# Six-axis painting robot arm

**Who it is for**
- We sell finishing equipment from a catalogue to small and mid-sized paint shops, which spray furniture, panels and plastic parts by hand.
- They want steady film thickness, and fewer people in the solvent booth.
- This is a floor-mounted robot arm. Cabinet, pendant and spray gun are sold separately.

**Performance**
- Reach 2715 mm from the waist axis to the wrist.
- Payload 8 kg, centred up to 50 mm in front of the gun plate.
- Speed at least 120°/s at the waist, 100°/s at the shoulder, 170°/s at the elbow and 270°/s at each wrist axis.
- Waist travel at least ±150°, each wrist axis ±300°.
- The gun returns to a point within 0.5 mm.

**Size and handling**
- At most 400 kg.
- Floor space at most 750 x 700 mm, including fixed sockets but not cable plugs.
- Parked with upper arm upright and forearm level, under 2050 mm, to clear booth lamps.
- Lifted by forks 100 x 50 mm.

**Must fit**
- Floor: four M20 anchors on a 420 mm square.
- Gun plates: 20 mm pilot, six M6 and one 5 mm dowel on a 46 mm circle.
- 400 V three-phase cabinet; shop compressed air.

**Environment and safety**
- Spray booth with explosive solvent vapour (zone 1), IP65.
- Gun plate earthed, under 1 Mohm.
- ISO 10218-1: a hard stop halts the waist from full speed with the arm outstretched.

**Service**
- The wrist is exchanged on site as a unit, within an hour.

**Volume and cost**
- 200 a year.
- Works cost at most €20,000 for the arm; tooling at most €80,000.

# The design

## What the reach costs at each joint

The hard case is the arm stretched out level with 8 kg on the gun plate. From link masses I estimate 1190 N m of weight at the shoulder and 395 N m at the elbow, both still to be tested. These two figures size the large drives.

The 2050 mm parking height fixes how the reach is divided. The shoulder axis stands 598.6 mm high and 210 mm forward of the waist. Equal links of about 1250 mm would park at 598.6 + 1250 + 254 for the elbow and its conduit, or 2103 mm: too high. A 1000 mm upper arm parks at 1853 mm. The forearm then runs 1501 mm, 115 mm above the elbow axis, and 210 + 1000 + √(1501² + 115²) = 2715 mm.

## Choices that shape the arm

| Question | Chosen | Alternative and why it loses |
|---|---|---|
| Carrying the arm's weight | Motors and reducers alone | A balancer adds a wearing unit; the shoulder drive's 1600 N m already covers 1190 |
| Elbow drive | On the elbow axis | A parallel link takes 16.4 kg off the elbow, or 161 N m at the shoulder, but adds rods and pivots; the shoulder has 410 N m to spare |
| Wrist motors | At the elbow | At the wrist, 5.1 kg moved 1.29 m out costs 65 of the elbow's spare 120 N m and brings wiring to the gun |
| Wrist form | Three offset elbows | A hollow wrist needs special gears; this one uses catalogue reducers and mitre gears |
| Vapour protection | Purge air through the arm | Six flameproof motors are heavier and dearer |

The upper arm hangs on one side of the turret, and the forearm runs in a lane beside it, 220 mm from the waist axis.

## Six drives against their loads

Rated torque is motor torque × ratio × an assumed efficiency, capped by the reducer.

| Axis | Weight asks, N m | Drive gives, N m | Motor at top speed |
|---|---|---|---|
| Waist | none on a level floor | 6.37 × 121.9 × 0.84 = 650 | 140°/s: 2840 of 5000 rpm |
| Shoulder | 1190 | 14.3 × 156 × 0.76 = 1695, capped at 1600 | 112°/s: 2910 of 3000 |
| Elbow | 395 | 6.37 × 101 × 0.80 = 515 | 196°/s: 3300 of 5000 |
| Roll | under 44 | 1.27 × 90.0 × 0.455 = 52 | 392°/s: 5880 of 6000 |
| Bend | under 37 | 1.27 × 74.1 × 0.53 = 50 | 392°/s: 4840 of 6000 |
| Flange | none, load on axis | 1.27 × 78.7 × 0.28 = 28 | 300°/s: 3940 of 6000 |

The payload's lever about the bend axis is √(136.5² + 138²) = 194 mm, so it asks 78.5 N × 0.194 = 15.2 N m. About the roll axis the lever is 231 mm and the moment 18.2 N m. The wrist limits above place its whole 11 kg at those same levers, which is pessimistic.

The three large joints use cycloidal reducers, whose own bearings carry the links. At the waist, the weight of arm and payload makes a forward tilting moment of 1190 + 113 kg × 9.81 × 0.21 = 1420 N m, against 4000 allowed. The shoulder's 4000 N m peak would use all of that, so the controller caps it at 2500. With the arm folded and its mass about 1 m out at the elbow, that torque pushes on the shoulder with some 2500 N, 0.42 m above the waist's bearing: 2500 + 2500 × 0.42 + 113 kg × 9.81 × 0.21 = 3780 N m. That leaves under 6 % on estimated masses, so the cap must be worked out again from weighed links before release, and lowered if they ask it. Outstretched, 1310 N m are left to speed the arm up.

## Turning the wrist from 1.5 m away

Three nested shafts run through the forearm. The reducers sit after the shafts and mitre gears, not at the motors. A play of 0.10 mm in the bend mitre pair, at 22.5 mm radius, would move the gun 0.86 mm; behind an 81:1 reducer it moves it 0.011 mm.

The inner shaft turns at 50 rpm × 100 = 5000 rpm over a span of about 1 m. In carbon fibre of 160 GPa it whirls at about 7200 rpm. Steel's lower stiffness for its weight brings that to some 3700 rpm, so steel would need a middle bearing. The tubes get bonded steel ends and are balanced afterwards.

The forearm is a 100 x 4 mm aluminium tube. The elbow's peak 1540 N m over its 27,800 mm³ gives 55 MPa, or about 165 MPa beside a pin hole, against 276 MPa yield. That covers single peaks only: over 500 million reversals 6061-T6 bears about 97 MPa. Fatigue at the holes is still to be worked out from the painting cycle, and the wall thickened if it falls short.

## Stopping an outstretched arm

A dog on the turning neck meets a 25 x 25 mm post on the base. At peak torque the drive pushes with 1950 N m / 0.167 m = 12 kN. Acting 66.5 mm above the post's root radius, that makes 306 MPa against a yield of 345 for S355 this thick, so the post stays straight. A full-speed blow, estimated at 835 J, bends it, and the block is replaced. A rigid post would pass a much higher force into the base and reducer.

The shoulder and elbow have pins in polyurethane sleeves. These bear the drives' peak torque, but not a full-speed blow.

## One path for cables and air

The waist motor stands 90 mm off the axis and drives a hollow reducer, so two cable trunks and the purge switches' cable pass up the middle. The ±170° travel over 0.65 m of free trunk is 262° per metre; the cable is made for 360. A loop in the base lets the connector box come 150 mm off while still wired.

From the turret a conduit runs along the upper arm to the elbow housing. No wire goes further. Purge air takes the same way and leaves through a valve under the housing, where switches watch pressure and flow.

## Made 200 times a year

€80,000 may buy patterns for eleven castings, but not die-casting tools.

| Pieces | Material | Process | What it asks of the shape |
|---|---|---|---|
| Base | ductile iron | sand cast, milled | cored cable room, raised rough faces round machined pads |
| Turret, upper arm, elbow housing, wrist elbows, forearm root, covers, connector box | aluminium A356 | sand cast, milled | draft, even walls, cored lugs |
| Neck, drive plate, motor plates, collar, wrist flange, neck and nose | aluminium 6061 | turned, milled | round forms |
| Forearm tube | aluminium 6061 | sawn, drilled | plain ends, bonded and pinned |
| Waist gears | 16MnCr5 | hobbed, hardened, ground | one keyed, one screwed on |
| Wrist spur gears, splined parts, spindles | 42CrMo4, tempered | turned, hobbed or broached, ground | room for the hob to run out |
| Wrist hubs, bend adapter | C45 | turned, milled | flanged seats |
| Stop block; waist dog | S355; 42CrMo4 | laser cut, milled | plate outlines |
| Sole plate, hub caps, oval covers | aluminium 5052 | laser cut | flat, countersunk |
| Gaskets | NBR | laser cut | 1.2 mm sheet |
| Cable sleeve | acetal | turned | smooth bore |
| Tool flange, pilot cap | stainless 303 | turned, drilled | bare metal for earthing |

Motors, reducers, bearings, mitre gears, carbon tubes, sockets and seals are bought.

## Building it and getting back in

The base is closed and gets its reducer; neck and turret go on as one unit, then the shoulder drive and upper arm. The forearm, with its shafts and motors, is built on the bench and hoisted on. The wrist is four cartridges, whose mitre gears are set by shims measured through the oval openings. Eight M5 screws hold the whole wrist to the forearm, and splines part as it comes away. Each wrist motor comes out with its pinion through the elbow cover's opening, after the oil is drained.

## Check against the brief

| Target | Verdict |
|---|---|
| Reach 2715 mm | Met: 2715 |
| Payload 8 kg | To be tested: rated torque covers the estimated weight at every axis |
| Speeds 120, 100, 170°/s; wrist 270°/s | Met by gearing: 140, 112, 196°/s; wrist 392, 392, 300°/s |
| Travel ±150°, wrist ±300° | Met: waist ±170°, wrist ±360° |
| Return within 0.5 mm | To be tested: one arc-minute at the waist is 0.8 mm at full reach, so the waist may stray by 0.6 arc-minutes at most; beyond that it needs a reducer with less lost motion |
| 400 kg | To be tested: 350 estimated |
| Floor 750 x 700 mm | Met: 677 x 600 over the sockets |
| Parking height 2050 mm | Met: 1853 |
| Forks 100 x 50 mm | Met: openings 114 x 72 |
| Floor anchors, gun plate | Met: four 22 mm holes for M20 on a 420 mm square; 20 mm pilot, six M6 and a 5 mm dowel hole on a 46 mm circle |
| 400 V supply, shop air | Met: 400 V drives; wrist motors on 230 V from the cabinet; inlet for 16 mm hose |
| Zone 1, IP65 | To be tested and certified; the encoders' battery stays live without purge air, and its circuit, so far only fused, must first be made intrinsically safe |
| Earth under 1 Mohm | To be tested on each arm |
| Waist hard stop | To be tested by a crash |
| Wrist exchange in an hour | To be tested |
| Cost and tooling | Not costed: quotes for parts, bought units and patterns have yet to be obtained and added up; sand castings, laser-cut covers, catalogue gears and no balancer serve it |

Weak spots I accept:
- The reducers are chosen by class; their screw patterns and lengths must be checked before castings are ordered.
- Turning one wrist axis also turns others: with the bend motor held, one turn of the roll would swing the bend by 360° / 81 = 4.4°, and the payload by 15 mm. So the controller turns the bend motor 43/47 of a turn along with each turn of the roll, and the flange motor 37/47 of a turn with each turn of roll or bend. With all three at full speed this adds 60 and 103 rpm, which makes 4900 and 4040 of 6000.
- Setting the mitre gears by shims takes skilled bench time.

Open points, which the model below doesn't yet contain:
- The shoulder and elbow rely on the controller to brake before their stops; should it fail at full speed, the pins may give way and the arm may strike someone. A safeguard against this is missed so far. Before release the cabinet needs a safety-rated limit on both axes, independent of the motion controller and shown to halt them short of the pins from full speed with 8 kg on the gun plate, which may cost some travel. Still to be worked out are a position signal that this limit can trust, as the motors' encoders are bought without a safety rating, and the angle in which each axis brakes.

design.py (build123d, millimetres) builds the pieces and their assembly, and ends with product, the parts list, where each made piece names the folder of its shop programs. Its other words: bodies: what moves as one, the first standing still; joins: how the copies of a body hold; joints: a tree, each at 0 in the pose drawn; couples: gears, screws, belts and cables; cables: drawn only; order: each copy with the way it comes from, and how far; show: about six seconds of the product at work; stands: false if it is held, hung or bolted down; mounted: what a wall, door or bench holds; yearly: how many are made in a year; spec: the ratings, loads, sizes and flows of such a product; drives: what moves each axis; tools: tool points with their payload; tolerances: datums, sizes and fits that matter, by piece. Part 1 of 5:

FILE: design.py
"""Six-axis painting robot with an offset wrist: 2715 mm reach, 8 kg payload."""

import math
from functools import cache
from typing import NamedTuple

from build123d import *


# ---------------------------------------------------------------- axes and pose
SHOULDER_X, SHOULDER_Z = 210, 598.6
UPPER_ARM, ELBOW_RISE, FOREARM = 1000, 115, 1501
FOREARM_Y = -220
WRIST_SIDE, WRIST_DROP, FLANGE_REACH = 126, 136.5, 88
ARM_LEAN, FOREARM_PITCH = -24, -17.5  # about +y, from upright and from level
WAIST_RANGE, SHOULDER_RANGE, ELBOW_RANGE, WRIST_RANGE = (-170, 170), (-80, 150), (-125, 80), (-360, 360)

# ---------------------------------------------------------------- base
BASE_HALF, FOOT_T, ANCHOR_PITCH, ANCHOR_D = 300, 35, 420, 22
BASE_TOP, RING_R, CONE_R, CONE_TOP_R, CONE_Z = 180, 196, 238, 206, 140
RECESS_D, BASE_BORE = 320, 224
RECESS_Z = 165
TUNNEL_Y, TUNNEL_Z, TUNNEL_WALL = (168, 282), (50, 122), 14
BOX_FACE, BOX_BACK, BOX_HALF, BOX_Z, BOX_WALL = -255, -350, 150, (15, 175), 6
BOX_MID = sum(BOX_Z) / 2
BOX_FLANGE = [(0, -230, BOX_HALF + 1.6), (CONE_Z + 12, -234, BOX_HALF - 1.2), (BOX_Z[1], -238, BOX_HALF - 1.7)]  # z, x of its back, half width
FOOT_DRAFT = 1
DUCT = (170, 76)  # cable way from the box into the base
SERVICE_PULL, LOOP_X, LOOP_R = 150, 40, (138, 108, 122)  # the box comes this far off with its trunks connected: they lie in loops round this centre in the base
GASKET_SHEET, GASKET_T = 1.2, 1  # as cut and as squeezed
RELIEF = (300, 3)  # across the underside, between the feet: width and depth
SOLE, SOLE_T, SOLE_RECESS = (249, 179, 80), 4, 7.5  # the plate that shuts the base for the purge air: half sizes and corner radius
SOLE_CORD, SOLE_GROOVE, SOLE_INSETS, SOLE_PITCH = 3.5, (5, 2.7), (9, 18), 64  # it seats metal to metal over a cord in a groove; the screws' and the groove's distance from its edge

# ---------------------------------------------------------------- waist
WAIST_CASE_D, WAIST_CASE_TOP, WAIST_CASE_R = 293, 185, 134  # the reducer's case lies in the base's recess
WAIST_PILOT, WAIST_OUT_R = 152, 92  # its output carries the neck
NECK_Z, NECK_D, DISC_Z, DISC_D, TURRET_Z, TURRET_BOLT_R = 225, 256, 292, 316, 330, 140
SLEEVE_D, SLEEVE_BORE, SLEEVE_Z = 56, 48, 136
SLEEVE_CORD, SLEEVE_GROOVE = 2, (53, 150, 2.65)  # the O-ring that shuts the grease room from below, and its groove: bottom diameter, z, width
INPUT_D, INPUT_Z = 96, 266  # the reducer's input flange
WAIST_MODULE, WAIST_TEETH, WAIST_GEAR_Z = 2, (71, 19), (278, 298)
WAIST_CENTRES = WAIST_MODULE * sum(WAIST_TEETH) / 2
# Each stop lies about 1.5 degrees beyond its axis's range.
# Those of axes 2 and 3 are hardened pins in soft sleeves. They bear the drive's peak torque; the controller brakes the arm before them.
STOP_D, BUFFER_D, BUFFER_L = 20, 36, 20
SHORT_STOP, LONG_STOP = 50, 70
# That of axis 1 halts the outstretched arm from full speed (ISO 10218-1): a dog at the neck's front meets a post at the base's back.
# The post bears the drive's peak torque (12 kN) unharmed. It takes up the arm's 835 J by bending some 30 degrees at 25 to 38 kN, and the block is then renewed.
DOG_R, DOG_Z, DOG_T, DOG_FOOT, DOG_TIP, DOG_FLARE = 118, 266, 25, (100, 24), (24, 80), (52, 42)  # its seat, underside and thickness; widths and reaches from the seat
BLOCK_R, BLOCK_T, BLOCK_FOOT, BLOCK_POST, POST_ROOT = 167, 25, (140, 24), (25, 125), 8  # widths and heights, and the radius at the post's root
POINTER, POINTER_TIP, POINTER_R, POINTER_Z, POINTER_SCREWS_Z = (25, 45, 82), (16, 31), 120, 200, (240, 262)
# With upper arm upright, forearm level and flange forward, a pin passes across axis 2, and a two-pin gauge fits across each of the others
ZERO_PIN, ZERO_GAUGE, WAIST_ZERO_Z, SHOULDER_ZERO_R = 6, (4, 3), (168, 208), 128.5
MAST_Y, MAST_T, MAST_W, MAST_FOOT, MAST_TOP, CLAMP_Z = 50, 4, 110, 32, 612, 600  # it holds the trunks high over the waist

# ---------------------------------------------------------------- turret and its cover
BARREL_R, TURRET_REAR_X, TURRET_Y = 135.5, -34.5, (-216, 148)
TURRET_WALL, TURRET_FLOOR, FLOOR_BORE, LIP_W, LIP_T = 9, 27, 252, 21, 16
RIM_Y, RIM_SLOPE = -208, 42
COVER_INSET, COVER_FLANGE = 14, 7
COVER_WALL = 5
BOSS_R, BOSS_Y = 136, -312
SHOULDER_STOP_R, SHOULDER_STOPS, SHOULDER_LUG, SHOULDER_LUG_W, SHOULDER_LUG_T = 156, (23.5, 120.5), -143, 44, 24
BOWL_LUG, BOWL_LUG_Z = (190, 232, 24), (366, 424)  # it hangs under the front of the bowl: x from and to, half width
BOWL_LUG_FLOOR = 12  # it is cored from inside
TURRET_GLAND = (-165, -40, 450)  # in the rear wall: x of its face, y, z
TURRET_EARTH, LUG_SEAT_D = (-166.5, -40, 495), 15  # the bare seat of an earth lug above it
# z, x from and to, y from and to, and the four corner radii in plan
BOWL_ROWS = [
    (TURRET_Z, -152, 152, -153, 140, 142, 142, 138, 138),
    (360, -164, 178, -188, 142, 132, 122, 115, 126),
    (430, -167, 248, -207, 144, 128, 90, 78, 96),
    (500, -168.2, 310, -212, 146, 127, 62, 58, 68),
    (550, -169, 337, -214, 147, 126, 50, 50, 56),
    (SHOULDER_Z, TURRET_REAR_X - BARREL_R, SHOULDER_X + BARREL_R, *TURRET_Y, 125, 45, 48, 50),
]


class Motor(NamedTuple):
    """An AC servo's catalogue sizes."""
    frame: float
    length: float
    pilot: float
    circle: float
    screw: int
    flange: float
    shaft: float
    stub: float
    key: float
    end_screw: int


class Reducer(NamedTuple):
    """A cycloidal reducer's faces. Its z runs from the case's seat toward the output."""
    case: float
    flange: float
    pilot: float
    back: float
    output: float
    face: float
    case_r: float
    case_screw: int
    out_r: float
    out_screw: int
    plate_z: float
    plate_r: float
    motor: Motor


# Motors and reducers
MOTOR_100 = Motor(100, 183, 95, 115, 8, 10, 19, 55, 6, 6)
MOTOR_130 = Motor(130, 205, 110, 145, 8, 14, 24, 65, 8, 8)
MOTOR_60 = Motor(60, 117, 50, 70, 4, 7, 14, 30, 5, 5)
SHOULDER_RV = Reducer(238, 26, 202, -46, 170, 58, 111, 10, 62, 12, -68, 93, MOTOR_130)
ELBOW_RV = Reducer(189, 20, 158, -24, 130, 56, 87, 8, 50, 8, -46, 72, MOTOR_100)
WAIST_RATIO, SHOULDER_RATIO, ELBOW_RATIO, HOLLOW_RATIO, CUP_RATIO = 33.62, 156, 101, 81, 100
MOTOR_PLATE_T, LEDGE_T, LOAD_RING_T = 20, 16, 4
PILOT_CORD, PILOT_STEP = 1.5, (2, 1.15)  # an O-ring round a pilot, and the width and depth of its step
SHOULDER_SEAT_Y, ELBOW_SEAT_Y = -272, -322

# ---------------------------------------------------------------- upper arm
ARM_OUT, ARM_IN, ARM_CORNER, ARM_CROWN = -504, -395, 13, 2
ARM_WALL = 12
HUB_R, HEAD_R, ARM_DISC_R, HEAD_BOSS_R = 106, 90, 132, 92
HUB_FACE, HEAD_FACE = -316, -356
# z, half width, outer face, inner face
ARM_ROWS = [
    (0, HUB_R, -424, -332),
    (80, 104, -470, -341),
    (160, 102, -497, -368),
    (240, 99, ARM_OUT, -389),
    (320, 96, ARM_OUT, ARM_IN),
    (560, 90, ARM_OUT, ARM_IN),
    (820, 85, ARM_OUT, ARM_IN),
    (910, 86, -501, -394),
    (UPPER_ARM, HEAD_R, -482, -390),
]
HUB_TIP_Y, HEAD_TIP_Y = -394, -452
MOUTHS = [(104, 214, 58, 18), (812, 908, 58, 42)]  # z from and to, half width, corner radius
SCOOP_Y, SCOOP_Z = -396, 50  # the lower mouth runs on into the hub's pocket
ARM_EARTH = (SCOOP_Y + 1.5, 44, 90)  # the seat of an earth lug in its floor: y, x, z
PADS_Z, PAD, PAD_HOLES = (250, 772), (70, 36), 30
HOLDER_Y, HOLDER_RISE = -488, 30  # a conduit holder stands behind each pad
CONDUIT_D = 34.5
# z, reducer's face, screw seat, cap's seat, pocket, cap
HUB_POCKET = (0, SHOULDER_SEAT_Y - SHOULDER_RV.face, -356, -386, 152, 180)
HEAD_POCKET = (UPPER_ARM, ELBOW_SEAT_Y - ELBOW_RV.face, -400, -444, 124, 152)
CAP_T = 3

# ---------------------------------------------------------------- elbow housing
HOUSING_Y, HOUSING_RIM_Y, HOUSING_END_Y = -319, -110, 50
HOUSING_EDGE, DRAFT = 20, 1.5
HOUSING_WALL = 8
HOUSING_OUTLINE = [(-160, -128, 120), (20, -128, 90), (256, -4, 44), (256, 234, 50), (-160, 234, 72)]  # x, z, radius
NOSE_R, NOSE_X, DRIVE_PLATE_T = 97, 268, 14
ELBOW_STOP_R, ELBOW_STOPS, ELBOW_LUG, ELBOW_LUG_W, ELBOW_LUG_T = 116, (-18, 78), 187.5, 70, 28
HOUSING_GLAND = (-34, 180)
TOP_PAD = (115, 200, 45, 7)  # x from and to, half width, height
OVERALL_H = 1852.93  # over the conduit, with the upper arm upright
VALVE_AT = (100, -220)  # x and y of the purge valve on the sloping underside

# ---------------------------------------------------------------- forearm
ROOT_X, ROOT_R, ROOT_BOLT_R, ROOT_END = NOSE_X + DRIVE_PLATE_T, 95, 84, 470
TUBE_D = 100
TUBE_WALL, ROOT_SOCKET, COLLAR_SOCKET = 4, 90, 40
COLLAR_X, COLLAR_END, COLLAR_D = 1298, 1407, 146
COLLAR_RECESS, COLLAR_RECESS_AT = (24, 40), (58.5, 202.5, 1388)  # in the cone: width and length; its floor's radius, angle and front end
# Three nested shafts run along the forearm
# Each motor comes out with its pinion, which is smaller than the motor's pilot; the wheels grow toward the front, so that it passes the others by.
WRIST_MODULE, GEAR_FACE = 1, 6
WRIST_TEETH = {"Roll": (50, 45), "Bend": (43, 47), "Flange": (37, 47)}  # wheel, pinion
WRIST_CENTRES = {axis: WRIST_MODULE * sum(teeth) / 2 for axis, teeth in WRIST_TEETH.items()}
DRIVE_ANGLE = {"Roll": 150, "Bend": 60, "Flange": -30}  # from +y toward +z
GEAR_X = {"Roll": 307, "Bend": 294.5, "Flange": 286.5}
DRIVE_X, DRIVE_ROOM = NOSE_X + 5, (66.5, 11)  # the motors' seat, and the half side and corner radius of their room
# The gears run in 0.15 l of gear oil, ISO VG 68. O-rings shut their room at the drive plate and at each motor, and a lip seal on each shaft shuts it toward the tube.
ROOT_ROOM, ROOT_PILOT, ROOT_LEDGE, OIL_PLUGS = 144, 150, ROOT_X + 3.1, (60, 285)  # the angles of filler and drain
SHAFT_SEALS, SEAL_W = {"Roll": (45, 55), "Bend": (30, 40), "Flange": (20, 30)}, 4  # bore, outside
SHAFT_TUBE = {"Roll": (44, 1.5, 330.5, 1336), "Bend": (34, 2, 319, 1320), "Flange": (24, 2, 306.5, 1301)}  # carbon fibre: d, wall, from, to
SHAFT_MODULUS = {"Roll": 100, "Bend": 100, "Flange": 160}  # GPa lengthwise, at least: they whirl at 10600, 8100 and 7200 rpm, 1.4 times their top speed or more
SHAFT_BEARINGS = {"Roll": ("61809", "61808"), "Bend": ("61806", "6805"), "Flange": ("6804", "6803")}  # the rear one locates the shaft, the front one floats
SNAP_RING, SNAP_RING_GAP, SNAP_GROOVE_W = (54.6, 59.2, 1.5), 6, 1.6  # SB 58 in its groove: bore, outside, thickness. It keeps the 61809, and with it all three shafts, in the root
FLOAT, SPIGOT, BOND = 2, 25, 0.2  # the float, for heat; a bonded spigot's length, and its play for the adhesive
SPLINES = {"Roll": (1, 25, 1350, 13), "Bend": (0.6, 26, 1335, 15), "Flange": (0.5, 18, 1314, 19)}  # module, teeth, the shaft's front end, depth: they enter one after another
SPLINE_L, SPLINE_NECK = 9, 11

# ---------------------------------------------------------------- wrist
WRIST_ELBOWS = {"First": (61, 44, 77, 82), "Second": (50, 38, 43, 59), "Third": (39.5, 24.5, 48.5, 40)}
MITRE_FACE, OVAL_T = {"First": 9, "Second": 9, "Third": 6}, 4


class Hollow(NamedTuple):
    """A hollow-shaft strain-wave unit's faces. Its z runs from the ring's back toward the output."""
    ring: float
    ring_t: float
    ring_r: float
    output: float
    face: float
    output_r: float
    boss: float
    shaft: float
    bore: float
    back: float
    input_r: float


# The wrist's reducers, gears and bearings
SIZE_25 = Hollow(110, 28, 51, 90, 33, 38.5, 60, 38, 29, -12, 16.75)
CUP_D, CUP_T, CUP_R, CUP_PILOT, CUP_BODY = 79, 8, 35.5, 48, 63  # the size 17 unit of axis 6: flange, its screws' radius, pilot, body
CUP_OUT_D, CUP_OUT_R, CUP_FACE = 38, 13.5, 77
ROLL_SEAT, BEND_SEAT, WRIST_PILOT = 127, 50, 30  # the back of each hollow unit's ring, from point P
LARGE_MITRE, SMALL_MITRE = (1.5, 30, 9), (1, 25, 5)  # module, teeth, face
MITRE_BACK, LARGE_BACK, SPINDLE_D, LARGE_BORE = 22, 32, 8, 25
MITRE_SPIRAL, HANDS = 15, ("left", "right")  # a left-hand gear drives a right-hand one; at so low a spiral angle both are thrust onto their shims whichever way they turn
SHIM_T, SHIMS = 0.5, {"Large": (LARGE_BORE, 35), "Small": (SPINDLE_D, 10)}  # behind each mitre gear, chosen from 0.2 to 0.8: bore, outside
PLAY, FIT = 0.04, 0.02  # in a pilot; in a small one that centres a motor or a wrist reducer
SEAT, SPINDLE_SEAT, MITRE_PRESS, PRESS = 0.01, 0.005, 0.015, 0.03  # the interference in a bearing's inner ring; on a spindle (k5); in a mitre gear; at a pin or a plug
SLOT_PLAY = 1  # a dowel that only clocks a piece, beside a pilot or a first dowel, lies in a slot with this much room toward it and away from it
END_GAP = 0.5  # no outer ring is pressed: a shaft's first bearing locates it, and the second stands this far off its shoulder
BEARINGS = {"61813": (65, 85, 10), "61809": (45, 58, 7), "61808": (40, 52, 7), "61806": (30, 42, 7), "6805": (25, 37, 7), "6804": (20, 32, 7), "6803": (17, 26, 5), "6903": (17, 30, 7), "688": (8, 16, 5)}  # bore, outside, width
CLOSED = {"61808": "2RZ", "6805": "2RZ", "6803": "2RZ", "6903": "2RZ", "688": "2Z"}  # the bearings in forearm and wrist keep their own grease, behind seals or shields that don't rub
JOURNAL = {name: size[0] + (SPINDLE_SEAT if size[0] == SPINDLE_D else SEAT) for name, size in BEARINGS.items()}
SLIDING = {name: size[1] + FIT for name, size in BEARINGS.items()}
FLANGE_D, FLANGE_T, FLANGE_CIRCLE, FLANGE_PILOT = 60, 10, 46, 20

PITCH = {3: 0.5, 4: 0.7, 5: 0.8, 6: 1, 8: 1.25, 10: 1.5, 12: 1.75, 20: 1.5, 32: 1.5}
TAP_DRILL = {3: 2.5, 4: 3.3, 5: 4.2, 6: 5, 8: 6.8, 10: 8.5, 12: 10.2, 20: 18.5, 32: 30.5}
CLEARANCE = {3: 3.4, 4: 4.5, 5: 5.5, 6: 6.6, 8: 9, 10: 11, 12: 13.5}
HEAD_D = {3: 5.5, 4: 7, 5: 8.5, 6: 10, 8: 13, 10: 16, 12: 18}
COUNTERBORE = {3: 6.5, 4: 8, 5: 10, 6: 11, 8: 15, 10: 18, 12: 20}
UP = (Align.CENTER, Align.CENTER, Align.MIN)


# ================================================================ features that many pieces share
def polar(radius, angle):
    return (radius * math.cos(math.radians(angle)), radius * math.sin(math.radians(angle)))


def ring(radius, count, start=0, about=(0, 0)):
    return [(about[0] + x, about[1] + y) for x, y in (polar(radius, start + 360 * k / count) for k in range(count))]


def facing(axis, at, u=0, v=0):
    """The plane that looks along an axis such as "-Y" from that coordinate. u and v shift its origin along the two other axes, in the order x, y, z."""
    k, sign = "XYZ".index(axis[1]), 1 if axis[0] == "+" else -1
    origin, normal = [u, v], [0, 0, 0]
    origin.insert(k, at)
    normal[k] = sign
    return Plane(origin, x_dir=(0, 1, 0) if k == 0 else (1, 0, 0), z_dir=normal)


def radial(radius, angle, z):
    """The plane that looks outward from the z axis."""
    return Plane((*polar(radius, angle), z), x_dir=(0, 0, 1), z_dir=(*polar(1, angle), 0))


def outline(corners, plane=Plane.XY):
    """A face from corners (x, y, radius)."""
    arcs = []
    for before, here, after in zip([corners[-1], *corners], corners, [*corners[1:], corners[0]]):
        at, radius = Vector(*here[:2]), here[2]
        a, b = (Vector(*before[:2]) - at).normalized(), (Vector(*after[:2]) - at).normalized()
        half = math.radians(a.get_angle(b)) / 2
        arcs.append((at + a * (radius / math.tan(half)), at + (a + b).normalized() * (radius / math.sin(half) - radius), at + b * (radius / math.tan(half)), radius))
    edges = []
    for (start, middle, end, radius), following in zip(arcs, [*arcs[1:], arcs[0]]):
        if radius:
            edges.append(Edge.make_three_point_arc(start, middle, end))
        edges.append(Edge.make_line(end, following[0]))
    return plane * Face(Wire(edges))


def oblong(x0, x1, y0, y1, radius):
    return [(x0, y0, radius), (x1, y0, radius), (x1, y1, radius), (x0, y1, radius)]


def inset(corners, by, least=4):
    """The corners of a convex outline that runs anticlockwise, moved inward."""
    moved = []
    for before, here, after in zip([corners[-1], *corners], corners, [*corners[1:], corners[0]]):
        at = Vector(*here[:2])
        a, b = (Vector(*before[:2]) - at).normalized(), (Vector(*after[:2]) - at).normalized()
        at += (a + b).normalized() * (by / math.sin(math.radians(a.get_angle(b)) / 2))
        moved.append((at.X, at.Y, max(here[2] - by, least)))
    return moved


def flow(rows, count):
    """Rows at even steps on curves that pass through the given ones without overshoot."""
    steps = [math.hypot(b[0] - a[0], max(abs(v - u) for u, v in zip(a[1:5], b[1:5]))) for a, b in zip(rows, rows[1:])]
    rates = [[(v - u) / h for u, v in zip(a, b)] for a, b, h in zip(rows, rows[1:], steps)]
    slopes = [rates[0], *([2 * p * q / (p + q) if p * q > 0 else 0 for p, q in zip(a, b)] for a, b in zip(rates, rates[1:])), rates[-1]]
    even = []
    for i in range(count):
        s, k = i * sum(steps) / (count - 1), 0
        while k < len(steps) - 1 and s > steps[k]:
            s, k = s - steps[k], k + 1
        t, h = s / steps[k], steps[k]
        even.append([(1 + 2 * t) * (1 - t) ** 2 * a + t * (1 - t) ** 2 * h * p + t * t * (3 - 2 * t) * b + t * t * (t - 1) * h * q for a, b, p, q in zip(rows[k], rows[k + 1], slopes[k], slopes[k + 1])])
    return even


def broken(profile, edge=0.5):
    """A lathe profile of (diameter, z), anticlockwise, with its square outside corners chamfered."""
    points = []
    for before, here, after in zip([profile[-1], *profile], profile, [*profile[1:], profile[0]]):
        at = Vector(here[0] / 2, here[1])
        a, b = Vector(before[0] / 2, before[1]) - at, Vector(after[0] / 2, after[1]) - at
        if here[0] and b.cross(a).Z > 0 and abs(a.dot(b)) < 1e-6 and min(a.length, b.length) > 2.2 * edge:
            points += [(round(2 * p.X, 4), round(p.Y, 4)) for p in (at + a.normalized() * edge, at + b.normalized() * edge)]
        else:
            points.append(here)
    return points


def turned(profile, plane=Plane.XY, mode=Mode.ADD):
    """Revolves a profile of (diameter, z) about the plane's normal."""
    section = Face(Wire.make_polygon([plane.from_local_coords((d / 2, 0, z)) for d, z in profile]))
    revolve(section, Axis(plane.origin, plane.z_dir), mode=mode)


def rod(d, z0, z1, plane=Plane.XY, mode=Mode.ADD):
    turned([(0, z0), (d, z0), (d, z1), (0, z1)], plane, mode)


class Holes(NamedTuple):
    """Like holes that go down from a plane. sunk: the counterbore's depth; above: how far over the plane it is cleared."""
    plane: Plane
    points: list
    d: float
    depth: float
    size: int = 0
    thread: float = 0
    sunk: float = 0
    above: float = 0
    ream: bool = False
    through: bool = True
    sink: float = 0
    slot: bool = False

    @property
    def drill_d(self):
        """The stock drill, which leaves a reamer its cut."""
        return self.d if not self.ream else round(self.d - 0.2, 1) if self.d < 13 else round(self.d) - 0.5


def tapped(plane, points, size, depth, through=False):
    return Holes(plane, points, TAP_DRILL[size], depth if through else depth + 3 * PITCH[size], size, thread=depth, through=through)


def cleared(plane, points, size, depth, sunk=0, above=0):
    return Holes(plane, points, CLEARANCE[size], depth, size, sunk=sunk, above=above)


def countersunk(plane, points, size, depth):
    return Holes(plane, points, CLEARANCE[size], depth, size, sink=round(2.24 * size + 0.1, 1))


def drilled(plane, points, d, depth):
    return Holes(plane, points, d, depth)


def reamed(plane, points, d, depth, through=False):
    return Holes(plane, points, d, depth, ream=True, through=through)


def slotted(plane, points, d, depth, through=False):
    """Seats for dowels that clock a piece: they fit across, and are free along the line from the plane's origin."""
    return Holes(plane, points, d, depth, through=through, slot=True)


def slot_face(holes, point, width):
    with BuildSketch(mode=Mode.PRIVATE) as slot:
        SlotCenterToCenter(2 * SLOT_PLAY, width, rotation=math.degrees(math.atan2(point[1], point[0])))
    return slot.face().moved(holes.plane.location * Pos(*point))


def plugged(plane, points, depth):
    """A grease way, tapped M8 at its mouth"""
    return Holes(plane, points, TAP_DRILL[8], depth, 8, thread=10, through=False)


def stop_seats(plane, points, length, through=False):
    return reamed(plane, points, STOP_D - PRESS, length - BUFFER_L, through)


def gauge_hole(plane, point=(0, 0)):
    return reamed(plane, [point], *ZERO_GAUGE)


def ring_step(pilot, z, way):
    """The corners of an O-ring's step at the mouth of a bore that runs that way along z, from the face inward."""
    d, floor = pilot + 2 * PILOT_STEP[0], z + way * PILOT_STEP[1]
    return [(d, z), (d, floor)]


def pilot_bore(pilot, floor):
    """A bore that runs down from z = 0, with an O-ring's step and a lead-in at its mouth."""
    return [(0, floor), (pilot, floor), (pilot, -PILOT_STEP[1] - 0.5), (pilot + 1, -PILOT_STEP[1]), *ring_step(pilot, 0, -1)[::-1], (0, 0)]


def drill(*patterns):
    """Cuts each pattern of holes from the part that is being built."""
    tools = []
    for h in patterns:
        if h.slot:
            tools += [Solid.extrude(slot_face(h, point, h.d), h.plane.z_dir * -h.depth) for point in h.points]
            continue
        wall = [(h.d, 0)]
        if h.thread:
            wall = [(h.size, 0), (h.size, -h.thread)] + [(h.d, -h.thread)] * (not h.through)
        elif h.sink:
            wall = [(h.sink, 0), (h.d, (h.d - h.sink) / 2)]
        elif h.sunk or h.above:
            wall = [(COUNTERBORE[h.size], h.above), (COUNTERBORE[h.size], -h.sunk), (h.d, -h.sunk)]
        wall += [(h.d, -h.depth)] * (not (h.thread and h.through))
        if h.ream and not h.through:
            wall += [(h.drill_d, -h.depth), (h.drill_d, -h.depth - 0.5)]
        tip = 0 if h.through else (0.3 if h.ream else 0.18) * h.drill_d
        profile = [(0, wall[0][1]), *wall, (0, wall[-1][1] - tip)]
        tool = Solid.revolve(Face(Wire.make_polygon([(d / 2, 0, z) for d, z in profile])), 360, Axis.Z)
        tools += [tool.moved(h.plane.location * Pos(*point)) for point in h.points]
    add(tools, mode=Mode.SUBTRACT)


def threads(*patterns):
    """The tapped holes of a bought unit, as the product lists them."""
    return [{"male": False, "d": h.size, "pitch": PITCH[h.size], "from": list(h.plane.from_local_coords((*p, 0))), "to": list(h.plane.from_local_coords((*p, -h.thread)))} for h in patterns for p in h.points]


def seen_from(plane, holes):
    """Where a pattern's holes cross another plane."""
    return [tuple(plane.to_local_coords(holes.plane.from_local_coords(p)))[:2] for p in holes.points]


# ================================================================ base
FOOT_OUTLINE = [(BOX_FACE + 2, -156, 0), (-BASE_HALF, -156, 8), (-BASE_HALF, -212, 30), (-212, -BASE_HALF, 30), (212, -BASE_HALF, 30), (BASE_HALF, -212, 30), (BASE_HALF, -138, 20), (260, -98, 20)]
FOOT_OUTLINE += [(x, -y, r) for x, y, r in reversed(FOOT_OUTLINE)]
BOX_OUTLINE = oblong(-BOX_HALF, BOX_HALF, BOX_Z[0] - BOX_MID, BOX_Z[1] - BOX_MID, 12)
BOX_SCREWS = [(y, z) for y in (-139, 0, 139) for z in (-69, 69)]
FOOT_PADS = [[(sx * x, sy * y, r) for x, y, r in oblong(184, 330, 178, 330, 26)] for sx in (1, -1) for sy in (1, -1)]
SOLE_OUTLINE = oblong(-SOLE[0], SOLE[0], -SOLE[1], SOLE[1], SOLE[2])
SOLE_SCREWS = [(SOLE_PITCH * (k + 0.5), SOLE[1] - SOLE_INSETS[0]) for k in range(3)] + [(SOLE[0] - SOLE_INSETS[0], SOLE_PITCH * (k + 0.5)) for k in range(2)]
SOLE_SCREWS += ring(SOLE[2] - SOLE_INSETS[0], 1, 45, (SOLE[0] - SOLE[2], SOLE[1] - SOLE[2]))
SOLE_SCREWS = [(sx * x, sy * y) for x, y in SOLE_SCREWS for sx in (1, -1) for sy in (1, -1)]
CORD_LINE = outline(inset(SOLE_OUTLINE, SOLE_INSETS[1])).outer_wire()
GROOVE_EDGES = [inset(SOLE_OUTLINE, SOLE_INSETS[1] + side * SOLE_GROOVE[0] / 2) for side in (-1, 1)]
PAD_RISE = 2  # the foot stands this much higher round its machined pads
RING_POINTS = [polar(181, 90 * k + a) for k in range(4) for a in (-35, -11, 11, 35)]
BLOCK_SCREWS, BLOCK_DOWELS = RING_POINTS[9:11], [(-176, -56), (-176, 56)]
BASE_EARTH, SOLE_CLAMP_X, CLAMP_PITCH = (-108, 0), -95, 30
GUSSET = (142, 12, 84, -196)  # between the connector flange and the foot: y, thickness, top, toe
BASE_HOLES = [
    Holes(facing("+Z", FOOT_T), ring(ANCHOR_PITCH / math.sqrt(2), 4, 45), ANCHOR_D, FOOT_T),
    reamed(facing("+Z", FOOT_T), ring(240 * math.sqrt(2), 4, 45), 12, FOOT_T, through=True),
    tapped(facing("+Z", FOOT_T), [(252, -206), (252, 206)], 12, FOOT_T, through=True),
    tapped(facing("+Z", BASE_TOP), [p for p in RING_POINTS if p not in BLOCK_SCREWS], 8, 14),
    tapped(facing("+Z", BASE_TOP), BLOCK_SCREWS, 12, 23),
    reamed(facing("+Z", BASE_TOP), BLOCK_DOWELS, 10, 15),
    tapped(facing("+Z", RECESS_Z), ring(WAIST_CASE_R, 12, 15), 12, 25, through=True),
    tapped(facing("+Z", TUNNEL_Z[1] + TUNNEL_WALL), [(-26, -240), (26, -240)], 8, TUNNEL_WALL, through=True),
    tapped(facing("-X", BOX_FACE, 0, BOX_MID), BOX_SCREWS, 6, 13),
    tapped(facing("-X", BOX_FACE, 0, BOX_MID), [BASE_EARTH], 6, 12),
    tapped(facing("-Z", SOLE_RECESS), SOLE_SCREWS, 4, 10),
    tapped(facing("+Y", BASE_HALF - 0.5, 0, 25), [(x, 0) for x in (-88, 0, 88)], 6, 12),
    gauge_hole(facing("-Y", -RING_R - 0.7, 0, WAIST_ZERO_Z[0])),
]


def tunnel_section(side, grow, x):
    y0, y1 = sorted((side * (TUNNEL_Y[0] - grow), side * (TUNNEL_Y[1] + grow)))
    return outline(oblong(y0, y1, TUNNEL_Z[0] - grow, TUNNEL_Z[1] + grow, 8 + grow), facing("+X", x))


@cache
def base_skin():
    with BuildPart() as skin:
        extrude(outline(FOOT_OUTLINE), FOOT_T + PAD_RISE, taper=FOOT_DRAFT)
        turned([(0, 20), (2 * CONE_R + 10, 20), (2 * CONE_TOP_R, CONE_Z), (2 * RING_R + 3, CONE_Z + 4), (2 * RING_R, BASE_TOP), (0, BASE_TOP)])
        # two fork tunnels with raked ends
        top, inner, outer = TUNNEL_Z[1] + TUNNEL_WALL, TUNNEL_Y[0] - TUNNEL_WALL, TUNNEL_Y[1] + TUNNEL_WALL
        for side in (1, -1):
            with BuildPart() as tunnel:
                loft([outline([(-a, side * inner, 0), (a, side * inner, 0), (b, side * y, 0), (-b, side * y, 0)], facing("+Z", z)) for z, a, b, y in ((30, 186, 156, outer + 2), (top, 132, 102, outer))], ruled=True)
                fillet([e for e in tunnel.edges() if e.center().Z > 31 and abs(e.center().Y) > inner + 1], 8)
        # the duct and flange for the connector box
        loft([outline(oblong(-245, -120, -w, w, 6), facing("+Z", z)) for z, w in ((30, 104), (CONE_Z + 2, 100))], ruled=True)
        loft([outline([(BOX_FACE, -w, 0), (x, -w, 3), (x, w, 3), (BOX_FACE, w, 0)], facing("+Z", z)) for z, x, w in BOX_FLANGE], ruled=True)
        y, thick, high, toe = GUSSET
        for side in (1, -1):
            loft([outline(oblong(-245, x, side * y - t / 2, side * y + t / 2, 2), facing("+Z", z)) for z, x, t in ((30, toe + 5, thick), (high, -233, thick - 2.5))], ruled=True)
    return skin.part


@cache
def base_room():
    with BuildPart() as room:
        with BuildPart():
            turned([(0, -10), (2 * CONE_R - 20, -10), (2 * CONE_TOP_R - 34, CONE_Z - 10), (2 * CONE_TOP_R - 60, CONE_Z), (0, CONE_Z)])
            extrude(outline(oblong(-300, 300, TUNNEL_WALL - TUNNEL_Y[0], TUNNEL_Y[0] - TUNNEL_WALL, 0), facing("+Z", -10)), BASE_TOP, mode=Mode.INTERSECT)
        rod(BASE_BORE - 8, CONE_Z - 5, BASE_TOP + 10)
        extrude(outline(oblong(-DUCT[0] / 2, DUCT[0] / 2, -DUCT[1] / 2, DUCT[1] / 2, 16), facing("+X", BOX_FACE - 10, 0, BOX_MID - 7)), 130)
    return room.part


def make_base():
    with BuildPart() as base:
        add(base_skin())
        add(base_room(), mode=Mode.SUBTRACT)
        for side in (1, -1):
            extrude(tunnel_section(side, 0, -200), 400, dir=(1, 0, 0), mode=Mode.SUBTRACT)
        for pad in FOOT_PADS:
            extrude(outline(pad, facing("+Z", FOOT_T)), 10, dir=(0, 0, 1), mode=Mode.SUBTRACT)
        rod(RECESS_D, RECESS_Z, BASE_TOP, mode=Mode.SUBTRACT)
        turned(pilot_bore(BASE_BORE, CONE_Z - RECESS_Z - 1), facing("+Z", RECESS_Z), Mode.SUBTRACT)
        Box(RELIEF[0], 2 * BASE_HALF + 10, RELIEF[1], align=UP, mode=Mode.SUBTRACT)
        extrude(outline(SOLE_OUTLINE), SOLE_RECESS, mode=Mode.SUBTRACT)
        with BuildSketch(facing("+Z", SOLE_RECESS)):
            add(outline(GROOVE_EDGES[0]))
            add(outline(GROOVE_EDGES[1]), mode=Mode.SUBTRACT)
        extrude(amount=SOLE_GROOVE[1], mode=Mode.SUBTRACT)
        drill(*BASE_HOLES)
    return base.part


SOLE_HOLES = [countersunk(facing("+Z", SOLE_T), points, 4, SOLE_T) for points in (SOLE_SCREWS, ring(CLAMP_PITCH / 2, 2, 90, (SOLE_CLAMP_X, 0)))]


def make_sole_plate():
    with BuildPart() as plate:
        extrude(outline(inset(SOLE_OUTLINE, 0.5)), SOLE_T)
        drill(*SOLE_HOLES)
    return plate.part


# The box's z points backward from the base's flange.
BOX_DEPTH = BOX_FACE - BOX_BACK - GASKET_T
SOCKETS, SWITCH_SOCKET, PURGE_INLET, EARTH_STUD, BOARD_AT = [(55, 0), (-55, 0)], (0, 0), (105, 30), (105, -30), (-105, 0)
SOCKET_WINDOW, SOCKET_PITCH = (35, 112, 7.5), (32, 130)  # the cut-out and the screws of a size 24 B bulkhead housing
SOCKET_POINTS = [(sx * SOCKET_PITCH[0] / 2, sy * SOCKET_PITCH[1] / 2) for sx in (-1, 1) for sy in (-1, 1)]
BOX_PORTS = [(-9, 33), (-9, 63), (-40, 63)]  # three plugged ports in its side
BOARD, BOARD_PITCH = (44, 100), (34, 90)
BOARD_HOLES = [(x, y) for x in (-BOARD_PITCH[0] / 2, BOARD_PITCH[0] / 2) for y in (-BOARD_PITCH[1] / 2, BOARD_PITCH[1] / 2)]
BOARD_Z, BOX_END_WALL = BOX_DEPTH - 18, 9
BOX_NOTCH = (12, 14)  # width, depth
BOX_HOLES = [
    cleared(facing("+Z", BOX_DEPTH), BOX_SCREWS, 6, BOX_DEPTH, sunk=26),
    tapped(facing("+Z", BOX_DEPTH), [(x + u, y + v) for x, y in SOCKETS for u, v in SOCKET_POINTS], 4, BOX_END_WALL, through=True),
    tapped(facing("+Z", BOX_DEPTH), [PURGE_INLET, SWITCH_SOCKET], 20, BOX_END_WALL, through=True),
    tapped(facing("+Z", BOX_DEPTH), [EARTH_STUD], 6, BOX_END_WALL, through=True),
    tapped(facing("-Z", BOARD_Z, *BOARD_AT), BOARD_HOLES, 3, 8),
    tapped(facing("+X", BOX_HALF - 0.5), BOX_PORTS, 6, BOX_WALL + 1.5, through=True),
]


def socket_window(x, y, less=0):
    width, length, radius = SOCKET_WINDOW
    return inset(oblong(x - width / 2, x + width / 2, y - length / 2, y + length / 2, radius), less)


def screw_notch(x, y):
    """The notch round a screw, which runs out of the box's edge."""
    half = BOX_NOTCH[0] / 2
    return oblong(x - half - 8 * (x < 0), x + half + 8 * (x > 0), y - half - 8 * (y < 0), y + half + 8 * (y > 0), half - 0.5)


@cache
def box_casting():
    with BuildPart() as box:
        extrude(outline(BOX_OUTLINE), BOX_DEPTH, taper=1)
        fillet(box.edges().group_by(Axis.Z)[-1], 2.5)
        with BuildPart(mode=Mode.SUBTRACT) as room:
            extrude(outline(inset(BOX_OUTLINE, BOX_WALL)), BOX_DEPTH - BOX_END_WALL, taper=DRAFT)
            for x, y in BOX_SCREWS:
                with Locations((x, y * 1.05)):
                    Cone(13, 15.5, BOX_DEPTH, align=UP, mode=Mode.SUBTRACT)
            for x, y in BOARD_HOLES:
                with Locations((BOARD_AT[0] + x, BOARD_AT[1] + y, BOARD_Z)):
                    Cone(4.5, 5.5, 12, align=UP, mode=Mode.SUBTRACT)
            fillet(room.edges().group_by(Axis.Z)[-1], 2)
    return box.part


def make_connector_box():
    with BuildPart() as box:
        add(box_casting())
        for point in SOCKETS:
            extrude(outline(socket_window(*point), facing("+Z", BOX_DEPTH)), -BOX_END_WALL - 1, mode=Mode.SUBTRACT)
        for point in BOX_SCREWS:
            extrude(outline(screw_notch(*point), facing("+Z", BOX_DEPTH)), -BOX_NOTCH[1], mode=Mode.SUBTRACT)
        drill(*BOX_HOLES)
    return box.part


def make_box_gasket():
    with BuildPart() as gasket:
        extrude(outline(inset(BOX_OUTLINE, 2)), GASKET_SHEET)
        extrude(outline(inset(BOX_OUTLINE, 20, 12)), GASKET_SHEET, mode=Mode.SUBTRACT)
        drill(cleared(facing("+Z", GASKET_SHEET), BOX_SCREWS, 6, GASKET_SHEET))
    return gasket.part


# ================================================================ turret
RIM = Plane((0, RIM_Y, SHOULDER_Z + BARREL_R), x_dir=(1, 0, 0), z_dir=(0, math.sin(math.radians(RIM_SLOPE)), math.cos(math.radians(RIM_SLOPE))))
SHOULDER_SEAT = facing("-Y", SHOULDER_SEAT_Y, SHOULDER_X, SHOULDER_Z)
GLAND_SEAT = facing("-X", *TURRET_GLAND)
TURRET_LUG_SEAT = facing("-X", *TURRET_EARTH)
WAIST_MOTOR_AT = (0, -WAIST_CENTRES)
TURRET_BOLTS = [polar(TURRET_BOLT_R, -90 + side * a) for side in (1, -1) for a in (36, 72, 108, 144)]
TURRET_DOWELS = ring(TURRET_BOLT_R, 2)
COVER_SCREWS = [(-163, 203), (-127, 92), (0, 22), (196, 15), (310, 82), (338, 190), (215, 446), (60, 464), (-99, 458), (-161, 340)]


def clock(radius, angle):
    """A place on a joint's face, at an angle from straight up toward the front."""
    return polar(radius, 90 - angle)


def seat_holes(seat, rv):
    """What a housing has for a reducer and its motor plate."""
    ledge = Plane(seat.offset(rv.plate_z - LEDGE_T).origin, x_dir=seat.x_dir, z_dir=-seat.z_dir)
    return [tapped(seat, ring(rv.case_r, 12, 15), rv.case_screw, 2.75 * rv.case_screw), cleared(ledge, ring(rv.plate_r, 4, 45), 5, LEDGE_T)]


TURRET_HOLES = [
    tapped(facing("-Z", TURRET_Z), TURRET_BOLTS, 10, 19.5),
    reamed(facing("-Z", TURRET_Z), TURRET_DOWELS[:1], 10, 16),
    *seat_holes(SHOULDER_SEAT, SHOULDER_RV),
    stop_seats(facing("-Y", BOSS_Y, SHOULDER_X, SHOULDER_Z), [clock(SHOULDER_STOP_R, a) for a in SHOULDER_STOPS], LONG_STOP),
    reamed(facing("-Y", BOSS_Y, SHOULDER_X, SHOULDER_Z), [clock(SHOULDER_ZERO_R, SHOULDER_LUG)], ZERO_PIN, 12),
    tapped(GLAND_SEAT, [(0, 0)], 32, 14, through=True),
    tapped(RIM, COVER_SCREWS, 5, 11),
    tapped(TURRET_LUG_SEAT, [(0, 0)], 6, TURRET_WALL, through=True),
    slotted(facing("-Z", TURRET_Z), TURRET_DOWELS[1:], 10, 16),
]


def turret_section(z, x0, x1, y0, y1, *radii):
    return outline([(x, y, max(r, 8)) for (x, y), r in zip(((x0, y0), (x1, y0), (x1, y1), (x0, y1)), radii)], facing("+Z", z))


@cache
def turret_skin(by=0):
    """The turret and its cover as one body, so much inside the outer face."""
    _, _, _, y0, y1, *radii = BOWL_ROWS[-1]
    bowl = [(z, x0 + by, x1 - by * lean, a + by, b - by, *(r - by for r in rs)) for (z, x0, x1, a, b, *rs), lean in zip(BOWL_ROWS, (1.2, 1.35, 1.4, 1.25, 1.07, 1))]
    crown = []
    for angle in range(0, 91, 10):
        c, s = polar(1, angle)
        crown.append((SHOULDER_Z + (BARREL_R - by) * s, TURRET_REAR_X - (BARREL_R - by) * c, SHOULDER_X + (BARREL_R - by) * c, y0 + by + 4 * s + 10 * (1 - c), y1 - by - 12 * s - 24 * (1 - c), *(r - by for r in radii)))
    with BuildPart() as skin:
        loft([turret_section(*row) for row in flow(bowl, 9)])
        loft([turret_section(*row) for row in crown])
    return skin.part


def slab(plane, z0, z1, mode=Mode.INTERSECT):
    """Keeps or removes what lies between two heights over a plane."""
    extrude(outline(oblong(-900, 900, -900, 900, 0), plane.offset(z0)), z1 - z0, mode=mode)


@cache
def turret_bosses():
    face, inner = SHOULDER_SEAT_Y - BOSS_Y, SHOULDER_RV.plate_z - LEDGE_T
    with BuildPart() as bosses:
        turned([(0, inner), (2 * BOSS_R - 26, inner), (2 * BOSS_R - 6, inner + 10), (2 * BOSS_R + 10, inner + 38), (2 * BOSS_R + 2, 0), (2 * BOSS_R, face), (0, face)], SHOULDER_SEAT)
        for angle in SHOULDER_STOPS:
            ear = SHOULDER_SEAT.rotated((0, angle, 0))
            loft([outline([(-w, 110, 0), (w, 110, 0), (20, top, 16), (-20, top, 16)], ear.offset(z)) for z, w, top in ((-42, 28, 150), (-18, 28, SHOULDER_STOP_R + 19), (face, 28, SHOULDER_STOP_R + 19))], ruled=True)
        x0, x1, half = BOWL_LUG
        loft([outline(oblong(x0 - g, x1 + g, -half - g, half + g, 8), facing("+Z", z)) for z, g in zip(BOWL_LUG_Z, (0, 2))], ruled=True)
    return bosses.part


@cache
def turret_room():
    with BuildPart() as room:
        add(turret_skin(TURRET_WALL))
        slab(RIM, -LIP_T, 400, Mode.SUBTRACT)
        with BuildPart():
            add(turret_skin(LIP_W))
            slab(RIM, -LIP_T - 4, 30)
        slab(Plane.XY, 0, TURRET_Z + TURRET_FLOOR, Mode.SUBTRACT)
        add([b for b in turret_bosses().solids() if b.center().Y < -100], mode=Mode.SUBTRACT)
        turned([(0, -14), (50, -14), (62, 0), (0, 0)], GLAND_SEAT, Mode.SUBTRACT)
        x0, x1, half = BOWL_LUG
        pocket = oblong(x0 - 2 * TURRET_WALL, x1 - TURRET_WALL, TURRET_WALL - half, half - TURRET_WALL, 4)
        loft([outline(inset(pocket, -g), facing("+Z", z)) for z, g in ((BOWL_LUG_Z[0] + BOWL_LUG_FLOOR, 0), (BOWL_LUG_Z[1], 2))], ruled=True)
        rod(FLOOR_BORE, TURRET_Z - 10, TURRET_Z + 40)
        extrude(outline(oblong(-56, 56, -144, -60, 22), facing("+Z", TURRET_Z - 10)), 50)
        rod(2 * SHOULDER_RV.plate_r - 14, SHOULDER_RV.plate_z - LEDGE_T - 14, 50, SHOULDER_SEAT)
    return room.part


@cache
def turret_outside():
    with BuildPart() as outside:
        add(turret_skin())
        add(turret_bosses())
    return outside.part


def make_turret():
    with BuildPart() as turret:
        add(turret_outside())
        slab(RIM, 0, 400, Mode.SUBTRACT)
        add(turret_room(), mode=Mode.SUBTRACT)
        turned(pilot_bore(SHOULDER_RV.pilot, SHOULDER_RV.plate_z), SHOULDER_SEAT, Mode.SUBTRACT)
        rod(SHOULDER_RV.case + 4, 0, 50, SHOULDER_SEAT, Mode.SUBTRACT)
        rod(48, 0, 16, GLAND_SEAT, Mode.SUBTRACT)
        rod(LUG_SEAT_D, 0, 5, TURRET_LUG_SEAT, Mode.SUBTRACT)
        drill(*TURRET_HOLES)
    return turret.part


COVER_HOLES = [cleared(RIM.offset(GASKET_T + COVER_FLANGE - 1), COVER_SCREWS, 5, COVER_FLANGE - 1, above=6)]


@cache
def cover_outside(below=0):
    with BuildPart() as outside:
        add(turret_skin(COVER_INSET))
        slab(RIM, GASKET_T - below, 400)
        with BuildPart():
            add(turret_skin())
            slab(RIM, GASKET_T - below, GASKET_T + COVER_FLANGE)
    return outside.part


def make_motor_cover():
    with BuildPart() as cover:
        add(cover_outside())
        add(turret_skin(COVER_INSET + COVER_WALL), mode=Mode.SUBTRACT)
        drill(*COVER_HOLES)
    return cover.part


def rim_curve(by):
    """The outline of the rim, so much inside the outer face, as arcs in the rim's plane."""
    wire = RIM.to_local_coords(turret_skin(by).intersect(outline(oblong(-900, 900, -900, 900, 0), RIM)).faces()[0].outer_wire())
    return arcs_through([wire @ (k / 96) for k in range(96)])


def arcs_through(points):
    edges = []
    for a, b, c in zip(points[::2], points[1::2], [*points[2::2], points[0]]):
        straight = (b - a).cross(c - a).length / (c - a).length < 0.03
        edges.append(Edge.make_line(a, c) if straight else Edge.make_three_point_arc(a, b, c))
    return Face(Wire(edges))


def make_cover_gasket():
    outer, inner = rim_curve(0), rim_curve(LIP_W)
    with BuildPart() as gasket:
        extrude(outer, GASKET_SHEET, dir=(0, 0, 1))
        extrude(inner, GASKET_SHEET, dir=(0, 0, 1), mode=Mode.SUBTRACT)
        drill(cleared(facing("+Z", GASKET_SHEET), COVER_SCREWS, 5, GASKET_SHEET))
    return gasket.part

# ================================================================ upper arm: z runs from axis 2 to axis 3
def output_points(rv):
    """A reducer's output has three groups of four screws."""
    return [polar(rv.out_r, 90 + 120 * k + a) for k in range(3) for a in (-33, -11, 11, 33)]


def output_dowel(rv):
    return [polar(rv.out_r, -90)]


def cap_points(pocket):
    return ring((pocket[4] + pocket[5]) / 4, 4, 45)


PAD_Y, ARM_LUG_SEAT = ARM_OUT - 0.5, facing("-Y", *ARM_EARTH)
ARM_HOLES = [
    *(cleared(facing("-Y", p[2], 0, p[0]), output_points(rv), rv.out_screw, p[1] - p[2]) for p, rv in ((HUB_POCKET, SHOULDER_RV), (HEAD_POCKET, ELBOW_RV))),
    *(tapped(facing("-Y", p[3], 0, p[0]), cap_points(p), 3, 8) for p in (HUB_POCKET, HEAD_POCKET)),
    cleared(facing("-Y", PAD_Y), [(side * PAD_HOLES / 2, z) for z in PADS_Z for side in (1, -1)], 5, HOLDER_Y - PAD_Y, sunk=5.5),
    *(slotted(facing("+Y", p[1], 0, p[0]), [(x, -y) for x, y in output_dowel(rv)], 10, 15) for p, rv in ((HUB_POCKET, SHOULDER_RV), (HEAD_POCKET, ELBOW_RV))),
    reamed(facing("-Y", HUB_FACE - SHOULDER_LUG_T), [clock(SHOULDER_ZERO_R, SHOULDER_LUG)], ZERO_PIN, SHOULDER_LUG_T, through=True),
    gauge_hole(facing("-X", -HEAD_BOSS_R, HEAD_FACE - 12, UPPER_ARM)),
    tapped(ARM_LUG_SEAT, [(0, 0)], 6, 12),
]


def arm_section(z, half, outer, inner, corner=ARM_CORNER):
    crown, corner = half * math.tan(math.radians(ARM_CROWN)), min(corner, 0.6 * half)
    return outline([(0, outer, 0), (half, outer + crown, corner), (half, inner - crown, corner), (0, inner, 0), (-half, inner - crown, corner), (-half, outer + crown, corner)], facing("+Z", z))


@cache
def arm_outside():
    def end(row, radius, tip_y, way):
        return [(row[0] + way * radius * s, radius * c, row[2] + (tip_y - row[2]) * s, row[3]) for c, s in (polar(1, a) for a in range(12, 85, 12))]

    rows = [*end(ARM_ROWS[0], HUB_R, HUB_TIP_Y, -1)[::-1], *ARM_ROWS, *end(ARM_ROWS[-1], HEAD_R, HEAD_TIP_Y, 1)]
    with BuildPart() as arm:
        loft([arm_section(*row) for row in flow(rows, 48)])
        turned([(0, 0), (2 * ARM_DISC_R - 2, 0), (2 * ARM_DISC_R, 3), (2 * ARM_DISC_R, 16), (2 * ARM_DISC_R - 10, 23), (2 * HUB_R + 12, 32), (2 * HUB_R - 16, 50), (0, 50)], facing("-Y", HUB_FACE))
        turned([(0, 0), (2 * HEAD_BOSS_R - 2, 0), (2 * HEAD_BOSS_R, 3), (2 * HEAD_BOSS_R, 32), (2 * HEAD_R - 16, 56), (0, 56)], facing("-Y", HEAD_FACE, 0, UPPER_ARM))
        # a lug at each hub meets the buffers
        for face, z, angle, width, thick, r0, r1, drop in ((HUB_FACE, 0, SHOULDER_LUG, SHOULDER_LUG_W, SHOULDER_LUG_T, 110, SHOULDER_STOP_R + 10, 0), (HEAD_FACE, UPPER_ARM, ELBOW_LUG, ELBOW_LUG_W, ELBOW_LUG_T, 76, ELBOW_STOP_R + 10, -30)):
            lug = facing("-Y", face, 0, z).rotated((0, angle, 0))
            extrude(outline(oblong(-width / 2, width / 2, r0, r1, 3), lug), thick)
            if drop:
                extrude(outline(oblong(-width / 2, width / 2, r1 - 24, r1, 3), lug), drop)
        for z in PADS_Z:
            extrude(outline(oblong(-PAD[0] / 2, PAD[0] / 2, -PAD[1] / 2, PAD[1] / 2, 6), facing("-Y", PAD_Y, 0, z)), -6)
    return arm.part


def mouth(z0, z1, half, radius, y):
    lower, upper = (18, radius) if z0 < UPPER_ARM / 2 else (radius, 12)
    return outline([(-half, z0, lower), (half, z0, lower), (half, z1, upper), (-half, z1, upper)], facing("-Y", y))


@cache
def arm_room():
    rows = [(z, half - ARM_WALL, outer + ARM_WALL + 0.08 * (outer - ARM_OUT), inner - ARM_WALL) for z, half, outer, inner in flow(ARM_ROWS, 41) if 95 < z < 925]
    with BuildPart() as room:
        loft([arm_section(*row, 8) for row in rows])
        slab(Plane.XY, MOUTHS[0][0] - 3, MOUTHS[1][1] + 3)
        for z in PADS_Z:
            extrude(outline(oblong(-28, 28, -15, 15, 5), facing("-Y", HOLDER_Y, 0, z)), 8, mode=Mode.SUBTRACT)
        for opening in MOUTHS:
            extrude(mouth(*opening, -440), 90)
        extrude(mouth(SCOOP_Z, MOUTHS[0][1] - 40, MOUTHS[0][2] - 1, 10, SCOOP_Y), 134)
    return room.part


def make_upper_arm():
    with BuildPart() as arm:
        add(arm_outside())
        add(arm_room(), mode=Mode.SUBTRACT)
        for (z, face, seat, step, pocket, cap), rv in ((HUB_POCKET, SHOULDER_RV), (HEAD_POCKET, ELBOW_RV)):
            axis = facing("-Y", 0, 0, z)
            rod(rv.output, -face - 40, -face, axis, Mode.SUBTRACT)
            turned([(0, -seat), (pocket, -seat), (pocket, -step), (cap + 1, -step), (cap + 1, -ARM_OUT), (0, -ARM_OUT)], axis, Mode.SUBTRACT)
        rod(LUG_SEAT_D, 0, 5, ARM_LUG_SEAT, Mode.SUBTRACT)
        drill(*ARM_HOLES)
    return arm.part


def load_ring_holes(rv):
    return cleared(facing("+Z", LOAD_RING_T), output_points(rv), rv.out_screw, LOAD_RING_T)


def load_ring(pocket, rv):
    """It spreads the output screws' preload over the aluminium"""
    with BuildPart() as spreader:
        with BuildSketch():
            Circle(pocket[4] / 2 - 1)
            Circle(2 * rv.out_r - pocket[4] / 2 + 1, mode=Mode.SUBTRACT)
        extrude(amount=LOAD_RING_T)
        drill(load_ring_holes(rv))
    return spreader.part


def make_shoulder_load_ring():
    return load_ring(HUB_POCKET, SHOULDER_RV)


def make_elbow_load_ring():
    return load_ring(HEAD_POCKET, ELBOW_RV)


def cap_holes(pocket):
    return countersunk(facing("+Z", CAP_T), cap_points(pocket), 3, CAP_T)


def hub_cap(pocket):
    with BuildPart() as cap:
        Cylinder(pocket[5] / 2, CAP_T, align=UP)
        drill(cap_holes(pocket))
    return cap.part


def make_shoulder_cap():
    return hub_cap(HUB_POCKET)


def make_elbow_cap():
    return hub_cap(HEAD_POCKET)


# ================================================================ elbow housing: x runs along the forearm, from axis 3
ELBOW_SEAT = facing("-Y", ELBOW_SEAT_Y)
NOSE = facing("+X", NOSE_X, FOREARM_Y, ELBOW_RISE)
RIM_INSET = (HOUSING_RIM_Y - FOREARM_Y) * math.tan(math.radians(DRAFT))
DRIVE_AT = {axis: polar(WRIST_CENTRES[axis], angle) for axis, angle in DRIVE_ANGLE.items()}
ROOT_BOLTS = ring(ROOT_BOLT_R, 8, DRIVE_ANGLE["Bend"] + 22.5)
DRIVE_TURN = DRIVE_ANGLE["Bend"] - 45  # the three motors stand in three quarters of a square that is turned so far
ROOT_DOWELS = ring(ROOT_BOLT_R, 2, DRIVE_TURN)
DRIVE_SQUARE = oblong(-DRIVE_ROOM[0], DRIVE_ROOM[0], -DRIVE_ROOM[0], DRIVE_ROOM[0], DRIVE_ROOM[1])
HOUSING_EARTH = (-124, 100)
HOUSING_SCREWS = [tuple(outline(inset(HOUSING_OUTLINE, RIM_INSET + 7)).outer_wire() @ (k / 12))[:2] for k in range(12)]
UNDER_SLOPE = math.degrees(math.atan2(HOUSING_OUTLINE[2][1] - HOUSING_OUTLINE[1][1], HOUSING_OUTLINE[2][0] - HOUSING_OUTLINE[1][0]))
VALVE_SEAT = Plane((VALVE_AT[0], VALVE_AT[1], HOUSING_OUTLINE[1][1] + (VALVE_AT[0] - HOUSING_OUTLINE[1][0]) * math.tan(math.radians(UNDER_SLOPE))), x_dir=(1, 0, 0), z_dir=(0, 0, -1)).rotated((0, -UNDER_SLOPE, 0)).offset(2)
VALVE, VALVE_SCREWS = (64, 70, 12), [(-24, 0), (24, 0)]
HOUSING_HOLES = [
    *seat_holes(ELBOW_SEAT, ELBOW_RV),
    stop_seats(ELBOW_SEAT, [clock(ELBOW_STOP_R, a) for a in ELBOW_STOPS], SHORT_STOP),
    tapped(ELBOW_SEAT.offset(8), [HOUSING_GLAND], 32, HOUSING_Y + HOUSING_WALL - ELBOW_SEAT_Y + 8, through=True),
    tapped(NOSE, ROOT_BOLTS, 8, 18),
    reamed(NOSE, ROOT_DOWELS, 6, 10),
    tapped(facing("+Y", HOUSING_RIM_Y), [(x, -z) for x, z in HOUSING_SCREWS], 5, 11),
    tapped(facing("+Y", HOUSING_RIM_Y, *HOUSING_EARTH), [(0, 0)], 6, 12),
    tapped(VALVE_SEAT, VALVE_SCREWS, 5, 13, through=True),
    Holes(VALVE_SEAT, [(0, 0)], 20, 14),
    gauge_hole(ELBOW_SEAT, (-99.5, 0)),
]


def housing_section(by, y):
    return outline(inset(HOUSING_OUTLINE, by), facing("-Y", y))


def housing_body(by, y0, y1, edge):
    """The wedge, so much inside its outer face, drafted both ways from the forearm's axis."""
    lean = math.tan(math.radians(DRAFT))
    with BuildPart() as body:
        loft([housing_section(by + abs(y - FOREARM_Y) * lean, y) for y in (y0, FOREARM_Y, y1)], ruled=True)
        fillet(body.edges().group_by(Axis.Y)[0], edge)
    return body.part


@cache
def housing_outside():
    body = housing_body(0, HOUSING_Y, HOUSING_RIM_Y, HOUSING_EDGE)
    with BuildPart() as housing:
        add(body)
        turned([(0, -50), (2 * NOSE_R - 12, -50), (2 * NOSE_R, -30), (2 * NOSE_R, 0), (0, 0)], NOSE)
        turned([(0, -10), (218, -10), (208, 0), (0, 0)], ELBOW_SEAT)
        for angle in ELBOW_STOPS:
            turned([(0, -10), (46, -10), (38, 0), (0, 0)], ELBOW_SEAT.shift_origin(ELBOW_SEAT.from_local_coords(clock(ELBOW_STOP_R, angle))))
        turned([(0, -14), (66, -14), (56, 0), (0, 0)], facing("-Y", ELBOW_SEAT_Y - 8, *HOUSING_GLAND))
        loft([outline(oblong(-VALVE[0] / 2 - g, VALVE[0] / 2 + g, -VALVE[1] / 2 - g, VALVE[1] / 2 + g, 6), VALVE_SEAT.offset(z)) for z, g in ((-6, 4), (0, 1))], ruled=True)
        x0, x1, half, high = TOP_PAD
        top = HOUSING_OUTLINE[-1][1]
        loft([outline([(x0 - 3 + g, top - 4, 0), (x1 + 3 - g, top - 4, 0), (x1 - g, top + high - g, 2), (x0 + g, top + high - g, 2)], facing("-Y", FOREARM_Y + y)) for y, g in ((-half, 1.2), (0, 0), (half, 1.2))], ruled=True)
    return housing.part
